**Product**
A box of 100 disposable pipette tips of 200 µL, tips included. It keeps them clean and upright, ready for a pipette to pick up.

**Who needs it and why**
- Lab staff who take tips one at a time or eight at a time, in gloves, without touching them.
- They autoclave the closed box, and wipe it inside and out.

**Must fit**
- Pipette cone: 4.75 mm diameter at its end, growing 0.07 mm per mm, seated 7 mm into the tip.
- Pipette's ejector: the tip's collar is 6.4 to 7.4 mm outside and 8 to 11 mm high.
- Eight-channel pipettes: tips 9 mm apart.
- Common refill tips: 5.8 mm holes.

**Targets**
- Closed: at most 115 x 115 mm and 70 mm high, for our customers' drawers.
- Filled: at most 130 g.
- Mounting a tip takes at most 25 N, ejecting it at most 20 N, and it seals.
- With 25 N on each of eight tips in a row, the tips' support sags at most 0.5 mm.
- 200 µL stays at least 5 mm below the pipette. The user can judge 10, 50 and 100 µL by eye.
- Points are guarded on all sides, with at least 2 mm free below them.
- Opens with one hand, without lifting off the bench. Tips are visible when it is closed.
- The inside can be reached for wiping without tools.
- Tips stay in their places however the wrapped box is turned. The shrink wrap is a separate job.

**Environment**
- Steam at 121 °C for 15 minutes; 70% ethanol; watery samples.

**Volume and cost**
- 500,000 filled boxes a year.
- At most 1.20 EUR each, ex works.

**Maker**
A labware firm with a toolroom, clean room, thermoforming, blow moulding, injection moulding and ultrasonic welding. Suppliers offer sheet, film, die-cut board, rubber parts, springs, stampings and turned parts.

# The design

**A hundred places in a small square**

The pitch is fixed at 9 mm, so the array decides the footprint. Five rows of twenty span 171 mm and break the 115 mm limit. Ten by ten spans 81 mm. With room for walls and a cover, the foot comes to 103.5 mm square.

An eight-channel pipette takes eight from each of ten rows. After a quarter turn it takes eight from each of the two columns left. Four tips remain for a single-channel pipette, which I accept.

**What the heat and the price leave**

Polystyrene softens near 100 °C, so steam at 121 °C rules it out. Polycarbonate survives, but it is a third denser, which would take a box of this size from 109 g to about 145 g. It also costs more than twice as much per kilogram, which is money wasted in a throwaway box at 1.20 EUR. Polypropylene stands the steam and the ethanol, so every piece is PP, with a medical grade for the tips. One material also means that the fits grow together in the autoclave.

PP takes glue badly, so anything fastened must snap or be welded.

**Stacking up the height**

The tip is 51 mm long and sets the height of the box. From the bench up:

- the top of the floor is at 1.7 mm
- the points are at 4.9 mm, 3.2 mm above the floor
- the mouths are at 55.9 mm
- the roof's underside is at 59.9 mm and its top at 61 mm

The 4 mm under the roof is all that a tip can rise when the box is turned over. Some 40 mm of tip hangs below its seat, so it cannot leave its hole.

**Sealing with a light push**

A plain tapered socket is the obvious choice. Stretched by 0.04 mm on diameter along all 7 mm, it presses with about 1400 MPa x 0.85 x 0.02 / 2.8² = 3 MPa on 108 mm². That is over 300 N of grip, and over 70 N to mount the tip.

So I let only a narrow band touch. It is 0.5 mm wide, starts 4 mm below the mouth and lies on the cone's own taper. The bore on both sides of it is relieved by up to 0.1 mm. The hoop stress is 0.04 / 4.9 x 1400 = 11 MPa. I estimate the grip at 91 N. With a friction of 0.2 and a half-taper of 0.035, mounting takes 91 x 0.235 = 21 N and ejection 91 x 0.165 = 15 N.

The band is an undercut in the mould. It strips off the core at 0.086 / 2.44 = 3.5% stretch, which warm PP allows.

**A tip that holds 200 µL**

The bore opens from 0.5 mm at the point to 4.0 mm over 34 mm, which holds 163 µL. The rest fills another 2.8 mm. The liquid then stands about 7 mm below the pipette's end. Steps of 0.05 mm on the outside of the cone mark 10, 50 and 100 µL.

The cone's wall is 0.25 to 0.3 mm, thinning to 0.2 mm at the point so that drops break off.

**Hanging upright**

The collar ends in a 45 degree shoulder, and each hole has a lead-in of the same slope. They meet all round and centre the tip, and the slope is too steep to wedge. At 25 N the seat carries 25 / 6.1 mm² = 4 MPa.

A 2 mm deck alone would guide the tip over too short a length. A boss 3 mm high round each hole makes the bore 4.5 mm long below the lead-in, and the tip has a 5.6 mm spigot to suit. The boss also lifts the tip: seated at deck level, its point would be only 0.2 mm off the floor.

**A deck that takes eight tips at once**

Eight tips at 25 N put 200 N on one row. The ribs that carry it must also let a gloved fingertip, about 18 mm wide, in between them to wipe. Ribs between all rows would leave cells of only 8 mm. So three ribs run each way, 27 mm apart. The cells are 26 mm wide, and 19 mm along the walls.

Fewer ribs have to be deeper. At 14 mm they would sag about 0.7 mm, so they are 24 mm deep. With its strip of deck, such a rib has a second moment of area of about 3000 mm⁴. Acting alone as a simple beam 94 mm long, it would sag 0.6 mm under the row. The crossing ribs spread the load and bring that down to about 0.2 mm. The deck between the ribs adds 0.1 to 0.26 mm, depending on how firmly they hold its edges. I estimate 0.4 mm of sag in all. A 1.5 mm deck would bring it to about 0.6 mm. The ribs are 1.2 mm thick at the root, thinner than the deck, to avoid sink marks.

The force goes from the deck through the walls to the bench. The points and the floor carry none of it.

**A cover with no latch**

The open box with its tips weighs 0.89 N. A hinged lid with a latch that needs more than that lifts the box and calls for a second hand. A lid hinged in one moulding also shares the rack's pigment, while the user wants to see the tips.

So the cover is a separate cap of unpigmented PP. It drops over the rack's neck with 0.25 mm of play a side and rests on a shoulder at 36 mm. It weighs 0.19 N, and that is the force to lift it.

**Closing the bottom, but not for good**

An open skirt leaves the points exposed from below. A floor moulded in one with the deck would trap the core that forms the ribs. A welded floor could not be opened for wiping.

A separate tray therefore snaps into the skirt. Four barbs reach 0.8 mm into windows in two opposite walls, and the tray's rim stops against eight ribs. The barbs' backs slope at 35 degrees, so a firm pull frees them. I estimate 12 to 25 N for a straight pull, and about half from a tab at the back, where a thumbnail finds a pocket. The tab sits in a notch in the skirt. Turned the wrong way, it meets the skirt's foot 9.75 mm short of home.

Four slots of 18 x 5 mm let steam in and water out.

**Moulding half a million boxes**

- **Tips:** 50 million a year call for many cavities. At 32 cavities and an assumed 8 s cycle, the tool runs about 3,500 hours. Two gates in the flange feed the thick collar first, and the melt runs on into the thin cone.
- **Rack:** injection moulded and gated in the middle of the deck. The walls lean 1 degree, and the ribs and holes 0.5. Two slides form the windows.
- **Cover:** thermoforming is tempting. But roof and walls together have twice the area of the roof, so a 1.1 mm sheet would average about half that, and it needs trimming. Injection moulding gives an even 1.1 mm and a finished rim.
- **Bottom tray:** a straight-pull mould, parted at the crests of the barbs. The gate sits in a dimple, so its stub stays off the bench.

Rack walls are 1.3 mm. Making these and the cover 2 mm thick would add about 26 g and break the mass limit.

**Putting it together**

Nothing is bought in except resin and the wrap. The tray snaps into the rack from below, the tips are lowered into the deck, the cover goes on, and the box is wrapped.

**Check against the brief**

- Size: met, 103.5 x 103.5 x 61 mm of at most 115 x 115 x 70 mm.
- Mass: met, about 109 g of at most 130 g.
- Pipette cone, pitch and holes: met as drawn, with 0.04 mm of press on the cone, 9 mm and 5.8 mm. The moulds are cut oversize for 1.6% shrinkage, and the pitch is to be measured on mouldings.
- Collar: its 7.4 mm flange and 11 mm height lie right on the upper limits. Both must come down by their moulding tolerance before release.
- Mounting at 21 N, ejection at 15 N, and the seal: to be tested.
- Sag under 200 N: 0.4 mm estimated, to be tested.
- 200 µL at least 5 mm below the pipette: met, about 7 mm. Marks at 10, 50 and 100 µL: at the right levels, but whether steps of 0.05 mm can be read by eye is to be tested.
- Points guarded, 2 mm free: met, 3.2 mm, and 2.8 mm with the estimated sag.
- One-handed opening: the cover weighs only 0.19 N, but a hard squeeze near its rim can press the walls onto the neck; to be tested in gloves. Visible tips: not shown yet, as the cover is milky. That is to be judged on a moulded cover, and a clarified PP chosen if the tips don't show.
- Wiping without tools: met only in part. The tray comes out by hand, with a force to be tested, and the cells between the ribs are at least 19 mm wide. That is close to a gloved fingertip's 18 mm or so, and is to be tried by hand. The gaps between the bosses on the deck are 1.1 mm wide, too narrow for a finger, and only ethanol from the cloth gets into them. So the deck must be closed flush with the bosses' tops, or the buyer must say whether ethanol alone will do there; that is still open.
- Tips kept in place in the wrap: met, 4 mm of rise.
- Steam, ethanol and watery samples: PP suits all three; the steam cycle is to be tested.
- Cost: not costed, so the 1.20 EUR isn't shown. Resin, machine time, tooling, tip loading and wrap must be added up before release. PP throughout, no latch, no bought parts and a single snap serve it.

Weak spots remain. Once the wrap is off, only its weight holds the cover, so a box knocked over spills its tips. Whether it needs a light catch, one that still opens with one hand, remains to be asked of the buyer. A point thinner than 0.2 mm would shed drops better but is harder to fill. The square base fits no microplate nest.

design.py (build123d, millimetres) builds the pieces and their assembly, and ends with product, the parts list, where each made piece names the folder of its shop programs. Its other words: bodies: what moves as one, the first standing still; joins: how the copies of a body hold; joints: a tree, each at 0 in the pose drawn; after: joints that move first; loose: taken away before the rest moves; stops: copies that meet at the end of a range; order: each copy with the way it comes from, and how far; show: about six seconds of the product at work; carries: the load of its use; yearly: how many are made in a year; spec: the ratings, loads, sizes and flows of such a product.

FILE: design.py
"""Rack of 100 pipette tips, 200 uL, with a lift-off cover."""
from math import pi, radians, tan

from build123d import *


DRAFT = 1
FINE_DRAFT = 0.5  # on ribs, in holes and on the tip
SHUT_OFF = 3  # where the mould's halves close on each other
LEAN, FINE_LEAN = tan(radians(DRAFT)), tan(radians(FINE_DRAFT))
CORNER_R = 1
EDGE_R = 0.4
INSIDE_R = 0.5
ON_FLOOR = (Align.CENTER, Align.CENTER, Align.MIN)

# Rack: skirt, waist and neck, each measured at its foot
ROWS = 10  # as many rows as columns, on a square base
PITCH = 9  # pitch 9, for multichannel pipettes
HOLE_D = 5.8  # tip hole 200, for tips that hang up to 42 under their collar
LEAD_IN = 0.5  # at 45 degrees; it is also the seat that centres the tip
BOSS_D, BOSS_H = 7.9, 3  # round each hole; it keeps the tip's point off the floor
SKIRT_W, WAIST_W, NECK_W = 103.5, 100, 97
LEDGE_Z, SHOULDER_Z, DECK_Z = 22.5, 36, 42.5
WALL, DECK_T = 1.3, 2
GRID_T, GRID_H = 1.2, 24  # ribs under the deck
GRID_RIBS, GRID_PITCH = 3, 3 * PITCH  # each way, between rows; a gloved finger wipes between them
STOP_T, STOP_OUT, STOP_PITCH = 1, 1.5, 72  # ribs that stop the bottom plate
NOTCH_W, NOTCH_H = 22, 10  # in the back of the skirt, for the bottom plate's tab
MOUTH_W = SKIRT_W - 2 * WALL
THROAT_Z = DECK_Z + BOSS_H - LEAD_IN

# Bottom plate, and its snap into both sides of the skirt
PLATE_Z, CATCH_Z, RIM_Z = 0.5, 4, 11  # its underside, barbs and rim
PLATE_T, PLATE_CHAMFER = 1.2, 0.4
PLATE_PLAY = 0.25  # a side
BARB_L, BARB_H, BARB_CATCH, BARB_LAND, BARB_PITCH = 8, 2.5, 0.8, 0.5, 36
BARB_BACK = tan(radians(35))  # the slope of its back, which lets go when the tab is pulled
BARB_OUT = PLATE_PLAY + BARB_CATCH
WINDOW_L, WINDOW_H = BARB_L + 1, 3
DRAIN_L, DRAIN_W, DRAIN_X, DRAIN_Y = 18, 5, 38, 45.5  # slots beside the outer rows of points
DIMPLE_D, DIMPLE_TOP_D, DIMPLE_H = 8, 5, 0.8
SILL_Z = CATCH_Z - BARB_CATCH * BARB_BACK
PLATE_H, BARB_Z = RIM_Z - PLATE_Z, CATCH_Z - PLATE_Z
PLATE_W = MOUTH_W - 2 * (CATCH_Z * LEAN + PLATE_PLAY)
TAB_W, POCKET_W = 20, 18
TAB_OUT = PLATE_PLAY + WALL  # flush with the skirt

# Cover: it lies loose, without the shrink film that holds it for shipping
COVER_H, COVER_T, COVER_R = 25, 1.1, 1.2
COVER_PLAY = 0.25  # a side, round the neck
COVER_W = NECK_W + 2 * (COVER_PLAY + COVER_T)
COVER_LIFT, COVER_AWAY = 30, 80  # clear of the collars; clear of a drawn tip

# Tip: heights count from the foot of the collar's shoulder
TIP_L = 51
COLLAR_D, COLLAR_H = 6.6, 11  # tip 200: a plain ring, so that it stretches evenly round the seal
SOCKET_D, SOCKET_TAPER, SOCKET_L = 5.2, 0.07, 10  # tip 200: the taper on which the sealing band lies
SEAT_DEPTH, SEAT_PRESS, EJECT_TRAVEL = 7, 0.04, 4  # of the pipette's tip cone 200
BAND_DEPTH, BAND_H, BAND_RAMP = 4, 0.5, 0.4  # sealing band; it strips off the core
RELIEF = 0.1  # above and below the band, so that the band alone presses on the cone
GUIDE_RELIEF = 0.03  # the mouth just clears the seated cone and steadies it
FLARE, FLARE_H = 0.5, 0.6  # lead-in of the mouth
FLANGE_D, FLANGE_H, FLANGE_BLEND = 7.4, 0.6, 0.8  # takes the pipette's ejector
SPIGOT_D, SPIGOT_Z = 5.6, -4  # keeps the tip upright in its hole
CONE_Z, OPENING_D = -6, 0.5
CONE_T = 0.25
END_T, END_L = 0.2, 1.5
MARKS_UL, MARK_STEP = (10, 50, 100), 0.05  # volume marks: steps on the cone
POINT_Z = COLLAR_H - TIP_L
TIP_Z = THROAT_Z - (HOLE_D - SPIGOT_D) / 2  # its shoulder lies in the lead-in of its hole
TIP_LIFT = TIP_L + 4  # its point clears the neighbours' collars

PLACES = [(p.position.X, p.position.Y) for p in GridLocations(PITCH, PITCH, ROWS, ROWS)]


def tier(width, foot, top, radius, top_r=0, angle=DRAFT):
    """A square block with round corners that narrows upward by its draft angle."""
    with BuildPart() as block:
        with BuildSketch(Plane.XY.offset(foot)):
            Rectangle(width, width)
        extrude(amount=top - foot)
        draft(block.faces().filter_by(Axis.Z, reverse=True), Plane.XY.offset(foot), angle)
        fillet(block.edges().group_by(Axis.Z)[1], radius)
        if top_r:
            fillet(block.edges().group_by(Axis.Z)[-1], top_r)
    return block.part


def rib(length, thickness, height):
    """A drafted rib along X that hangs from the XY plane, measured at its root."""
    with BuildPart() as blade:
        with BuildSketch():
            Rectangle(length, thickness)
        extrude(amount=-height)
        draft(blade.faces().filter_by(Axis.Z, reverse=True), Plane.XY, -FINE_DRAFT)
    return blade.part


def windows():
    """The two openings for barbs in the right side of the skirt, drafted along their slide."""
    inner = Plane.YZ.offset(PLATE_W / 2)
    with BuildPart() as window:
        with BuildSketch(inner):
            Rectangle(WINDOW_L, WINDOW_H, align=(Align.CENTER, Align.MIN))
        extrude(amount=2 * WALL)
        draft(window.faces().filter_by(Axis.X, reverse=True), inner, -DRAFT)
    with BuildPart() as pair:
        with Locations((0, 0, SILL_Z)), GridLocations(0, BARB_PITCH, 1, 2):
            add(window.part)
    return pair.part


def notch(reach):
    """The opening in the foot of the skirt's back wall, out to that far from the middle."""
    with BuildPart() as opening:
        with BuildSketch(Plane.XZ):
            Trapezoid(NOTCH_W, NOTCH_H, 90 - SHUT_OFF, align=(Align.CENTER, Align.MIN))
        extrude(amount=-reach)
    return opening.part


def thumb_pocket(reach):
    """The hollow between the cheeks of the bottom plate's tab, out to that far from its wall."""
    wall = Plane((0, PLATE_W / 2, BARB_Z), x_dir=(-1, 0, 0), z_dir=(0, 1, LEAN))
    with BuildPart() as pocket:
        with BuildSketch(wall), Locations((0, PLATE_T - BARB_Z)):
            Trapezoid(POCKET_W, PLATE_H, 90 + SHUT_OFF, align=(Align.CENTER, Align.MIN))
        extrude(amount=reach)
    return pocket.part


def tip_hole():
    """A hole with its throat at the origin: lead-in above, draft below."""
    r, depth = HOLE_D / 2, THROAT_Z - DECK_Z + DECK_T
    with BuildPart() as hole:
        with BuildSketch(Plane.XZ):
            Polygon((0, -depth), (r + depth * FINE_LEAN, -depth), (r, 0), (r + LEAD_IN, LEAD_IN), (0, LEAD_IN), align=None)
        revolve(axis=Axis.Z)
    return hole.part


def rack_shell():
    """The rack's stepped walls, deck and ribs, before the skirt is pierced."""
    hole = tip_hole()
    grid_rib = rib(SKIRT_W, GRID_T, GRID_H)
    stop_rib = rib(2 * STOP_OUT, STOP_T, LEDGE_Z - WALL - RIM_Z)
    with BuildPart() as room:
        add(tier(MOUTH_W, 0, LEDGE_Z - WALL, INSIDE_R, EDGE_R))
        add(tier(WAIST_W - 2 * WALL, LEDGE_Z - WALL, SHOULDER_Z - WALL, INSIDE_R, EDGE_R))
        add(tier(NECK_W - 2 * WALL, SHOULDER_Z - WALL, DECK_Z - DECK_T, INSIDE_R, EDGE_R))
        # The rib grid runs both ways from wall to wall
        with Locations((0, 0, DECK_Z - DECK_T)), PolarLocations(0, 2, angular_range=180), GridLocations(0, GRID_PITCH, 1, GRID_RIBS):
            add(grid_rib, mode=Mode.SUBTRACT)
        # Two stop ribs hang from the ledge on each wall
        with Locations((0, 0, LEDGE_Z - WALL)), PolarLocations(MOUTH_W / 2, 4), GridLocations(0, STOP_PITCH, 1, 2):
            add(stop_rib, mode=Mode.SUBTRACT)
    with BuildPart() as shell:
        add(tier(SKIRT_W, 0, LEDGE_Z, CORNER_R, EDGE_R))
        add(tier(WAIST_W, LEDGE_Z, SHOULDER_Z, CORNER_R))
        add(tier(NECK_W, SHOULDER_Z, DECK_Z, CORNER_R, EDGE_R))
        add(room.part, mode=Mode.SUBTRACT)
        with Locations((0, 0, DECK_Z)), Locations(PLACES):
            Cone(BOSS_D / 2, BOSS_D / 2 - BOSS_H * LEAN, BOSS_H, align=ON_FLOOR)
        with Locations((0, 0, THROAT_Z)), Locations(PLACES):
            add(hole, mode=Mode.SUBTRACT)
    return shell.part


def make_rack():
    pair = windows()
    with BuildPart() as rack:
        add(rack_shell())
        with PolarLocations(0, 2):
            add(pair, mode=Mode.SUBTRACT)
        add(notch(SKIRT_W), mode=Mode.SUBTRACT)
    return rack.part


def make_bottom_plate():
    # A drained tray that guards the points from below and stands behind the skirt's openings
    floor_w, root = PLATE_W - 2 * BARB_Z * LEAN, PLATE_T / 2
    tab_foot = rib(TAB_W, TAB_OUT + root, BARB_Z)
    tab_head = rib(TAB_W, TAB_OUT + root, NOTCH_H - PLATE_PLAY - CATCH_Z)
    with BuildPart() as plate:
        add(tier(floor_w, 0, BARB_Z, CORNER_R, angle=-DRAFT))
        add(tier(PLATE_W, BARB_Z, PLATE_H, CORNER_R))
        chamfer(plate.edges().group_by(Axis.Z)[-1], PLATE_CHAMFER)
        add(tier(floor_w - 2 * PLATE_T, PLATE_T, PLATE_H, INSIDE_R, angle=-DRAFT), mode=Mode.SUBTRACT)
        fillet(plate.faces().filter_by(Plane.XY).sort_by(Axis.Z)[1].edges(), EDGE_R)
        # Four barbs, ramped above; their sloping backs hold the rim up against the stop ribs
        with BuildSketch(Plane.XZ.offset(-BARB_PITCH / 2), Plane.XZ.offset(BARB_PITCH / 2)):
            with Locations((PLATE_W / 2, BARB_Z)):
                Polygon((-root, -(BARB_OUT + root) * BARB_BACK), (BARB_OUT, 0), (BARB_OUT, BARB_LAND),
                        (-BARB_H * LEAN, BARB_H), align=None)
            mirror(about=Plane.YZ)
        extrude(amount=BARB_L / 2, both=True)
        # The tab lets the plate in one way only, and a thumb pulls it out by the floor of the tab's pocket
        with Locations((0, (PLATE_W + TAB_OUT - root) / 2, BARB_Z)):
            add(tab_foot)
            add(tab_head, rotation=(180, 0, 0))
        add(thumb_pocket(2 * TAB_OUT), mode=Mode.SUBTRACT)
        # A slot in each corner lets steam in and water out
        with BuildSketch(), GridLocations(2 * DRAIN_X, 2 * DRAIN_Y, 2, 2):
            SlotOverall(DRAIN_L, DRAIN_W)
        extrude(amount=PLATE_T, taper=-DRAFT, mode=Mode.SUBTRACT)
        # A dimple keeps the gate's stub off the bench
        with Locations((0, 0, PLATE_T)):
            Cone(DIMPLE_D / 2, DIMPLE_TOP_D / 2, DIMPLE_H, align=ON_FLOOR)
        Cone(DIMPLE_D / 2, DIMPLE_TOP_D / 2, DIMPLE_H, align=ON_FLOOR, mode=Mode.SUBTRACT)
    return plate.part


def make_cover():
    with BuildPart() as cover:
        add(tier(COVER_W, 0, COVER_H, COVER_R, CORNER_R))
        add(tier(COVER_W - 2 * COVER_T, 0, COVER_H - COVER_T, INSIDE_R, EDGE_R), mode=Mode.SUBTRACT)
    return cover.part


def socket(depth, relief=0):
    """The point (r, z) of the tip's bore that far under its mouth."""
    return (SOCKET_D - SOCKET_TAPER * depth) / 2 + relief, COLLAR_H - depth


def make_tip():
    opening_r, (cone_r, _) = OPENING_D / 2, socket(COLLAR_H - CONE_Z)
    slope = (cone_r - opening_r) / (CONE_Z - POINT_Z)
    flange_z = COLLAR_H - FLANGE_H
    blend_z = flange_z - FLANGE_BLEND
    shoulder_r = COLLAR_D / 2 - blend_z * FINE_LEAN
    band = [socket(BAND_DEPTH + BAND_H + BAND_RAMP, RELIEF), socket(BAND_DEPTH + BAND_H),
            socket(BAND_DEPTH), socket(BAND_DEPTH - BAND_RAMP, RELIEF)]
    bore = [(opening_r, POINT_Z), (cone_r, CONE_Z), socket(SOCKET_L), *band, socket(FLARE_H, GUIDE_RELIEF), socket(0, FLARE)]
    cone = [(opening_r + END_T, POINT_Z), (opening_r + END_L * slope + CONE_T, POINT_Z + END_L)]
    for volume in MARKS_UL:  # each step lies at the level of that much liquid
        r = (opening_r**3 + 3 * slope * volume / pi) ** (1 / 3)
        z = POINT_Z + (r - opening_r) / slope
        cone += [(r + CONE_T, z), (r + CONE_T + MARK_STEP, z)]
    spigot = [(cone_r + CONE_T + MARK_STEP, CONE_Z), (SPIGOT_D / 2 + SPIGOT_Z * FINE_LEAN, SPIGOT_Z), (SPIGOT_D / 2, 0)]
    collar = [(shoulder_r, shoulder_r - SPIGOT_D / 2), (COLLAR_D / 2, blend_z), (FLANGE_D / 2, flange_z), (FLANGE_D / 2, COLLAR_H)]
    with BuildPart() as tip:
        with BuildSketch(Plane.XZ):
            Polygon(*cone, *spigot, *collar, *reversed(bore), align=None)
        revolve(axis=Axis.Z)
    return tip.part


if __name__ == "__main__":
    tip = make_tip()
    assembly = Compound(children=[
        Location((0, 0, 0)) * make_rack(),  # Rack-1
        Location((0, 0, PLATE_Z)) * make_bottom_plate(),  # Bottom plate-1
        *[Location((x, y, TIP_Z)) * tip for x, y in PLACES],  # Tip
        Location((0, 0, SHOULDER_Z)) * make_cover(),  # Cover-1
    ])

TIPS = {f"tip {n}": f"Tip-{n}" for n in range(1, len(PLACES) + 1)}  # each is a body on a joint of its own
FRONT_EIGHT = list(TIPS)[::ROWS][-8:]  # what an eight-channel pipette takes
COVER_GRIP = [0, -COVER_W / 2, SHOULDER_Z + COVER_H / 2]
TIP_MOUTH = [*PLACES[0], TIP_Z + COLLAR_H]
WEDGE = SEAT_PRESS / SOCKET_TAPER  # the pipette's travel from first touch to its seat
COVER_N, TIP_N = 0.19, 0.003  # weights
MOUNT_N, EJECT_N = 21, 15  # the band grips with 91 N; friction 0.2, plus and minus the taper
RATED_N = 25  # a firm push on one tip

product = {
    "name": "Pipette tip rack, 100 tips of 200 uL",
    "yearly": 500000,
    "pieces": {
        "Rack": {"folder": "rack", "material": "PP", "finish": "#4f709c plastic"},
        "Bottom plate": {"folder": "bottom_plate", "material": "PP", "finish": "#4f709c plastic"},
        "Tip": {"folder": "tip", "material": "PP medical", "finish": "translucent white plastic"},
        "Cover": {"folder": "cover", "material": "PP", "finish": "frosted clear plastic"},  # milky, unpigmented
    },
    "bodies": {"rack": ["Rack-1", "Bottom plate-1"], "cover": ["Cover-1"], **{name: [copy] for name, copy in TIPS.items()}},
    "joins": [["Bottom plate-1", "Rack-1", "snap"]],
    "joints": [  # cover and tips are free once lifted, and the cover is laid aside
        {"name": "cover", "type": "slide", "on": "rack", "moves": "cover", "at": [0, 0, SHOULDER_Z],
         "axis": [0, 0, 1], "range": [0, COVER_AWAY], "loose": True},
        *[{"name": name, "type": "slide", "on": "rack", "moves": name, "at": [x, y, TIP_Z], "axis": [0, 0, 1],
           "range": [0, TIP_LIFT], "loose": True, "after": {"cover": COVER_AWAY}} for name, (x, y) in zip(TIPS, PLACES)],
    ],
    "stops": [{"joint": name, "at": 0, "between": [copy, "Rack-1"]} for name, copy in {"cover": "Cover-1", **TIPS}.items()],
    "order": [
        {"put": ["Rack-1"]},
        {"put": ["Bottom plate-1"], "from": [0, 0, -1], "travel": 2 * RIM_Z},
        {"put": list(TIPS.values()), "from": [0, 0, 1], "travel": TIP_LIFT},
        {"put": ["Cover-1"], "from": [0, 0, 1], "travel": COVER_LIFT},
    ],
    "show": [
        {"move": {"cover": COVER_AWAY}, "seconds": 1.5},
        {"move": {"tip 1": TIP_LIFT}, "seconds": 1},
        {"move": dict.fromkeys(FRONT_EIGHT, TIP_LIFT), "seconds": 1},
        {"move": dict.fromkeys(["tip 1", *FRONT_EIGHT], 0), "seconds": 1},
        {"move": {"cover": 0}, "seconds": 1.5},
    ],
    "carries": [{"on": ["Rack-1"], "newtons": len(FRONT_EIGHT) * RATED_N}],  # it comes through one row of tips
    "spec": {
        "size": [SKIRT_W, SKIRT_W, SHOULDER_Z + COVER_H],
        "grams": 109,
        "loads": [{"on": "Tip-1", "newtons": RATED_N, "way": [0, 0, -1], "at": TIP_MOUTH}],
        "mates": [["Tip-1", "tip 200"], ["Rack-1", "tip hole 200"], ["Rack-1", "pitch 9"]],
        "wetted": ["Tip-1"],
        "meets": ["water", "ethanol", "autoclave"],
        "range_c": [4, 121],
        "acts": [
            {"act": "lift cover off", "joint": "cover", "from": 0, "to": COVER_LIFT, "grip": "Cover-1", "at": COVER_GRIP,
             "hold": "Rack-1", "by": ["weight"], "curve": [[0, COVER_N], [COVER_LIFT, COVER_N]], "source": "worked"},
            # To mount, lift and eject a tip, the hand grips the pipette and never the tip
            {"act": "tip on", "mate": "tip cone 200", "from": 0, "to": SEAT_DEPTH, "grip": "Tip-1", "at": TIP_MOUTH,
             "hold": "Rack-1", "by": ["Tip-1"], "curve": [[0, 0], [SEAT_DEPTH - WEDGE, 0], [SEAT_DEPTH, MOUNT_N]], "source": "worked"},
            {"act": "lift tip out", "joint": "tip 1", "from": 0, "to": TIP_LIFT, "grip": "Tip-1", "at": TIP_MOUTH,
             "hold": "Rack-1", "by": ["weight"], "curve": [[0, TIP_N], [TIP_LIFT, TIP_N]], "source": "worked"},
            {"act": "put cover on", "joint": "cover", "from": COVER_LIFT, "to": 0, "grip": "Cover-1", "at": COVER_GRIP,
             "hold": "Rack-1", "by": ["weight"], "curve": [[COVER_LIFT, -COVER_N], [0, -COVER_N]], "source": "worked"},
            {"act": "tip eject", "mate": "tip cone 200", "from": 0, "to": EJECT_TRAVEL, "grip": "Tip-1", "at": TIP_MOUTH,
             "by": ["Tip-1"], "curve": [[0, EJECT_N], [WEDGE, 0], [EJECT_TRAVEL, 0]], "source": "worked"},
            {"act": "refill a hole", "joint": "tip 1", "from": TIP_LIFT, "to": 0, "grip": "Tip-1", "at": TIP_MOUTH,
             "hold": "Rack-1", "by": ["weight"], "curve": [[TIP_LIFT, -TIP_N], [0, -TIP_N]], "source": "worked"},
        ],
    },
}
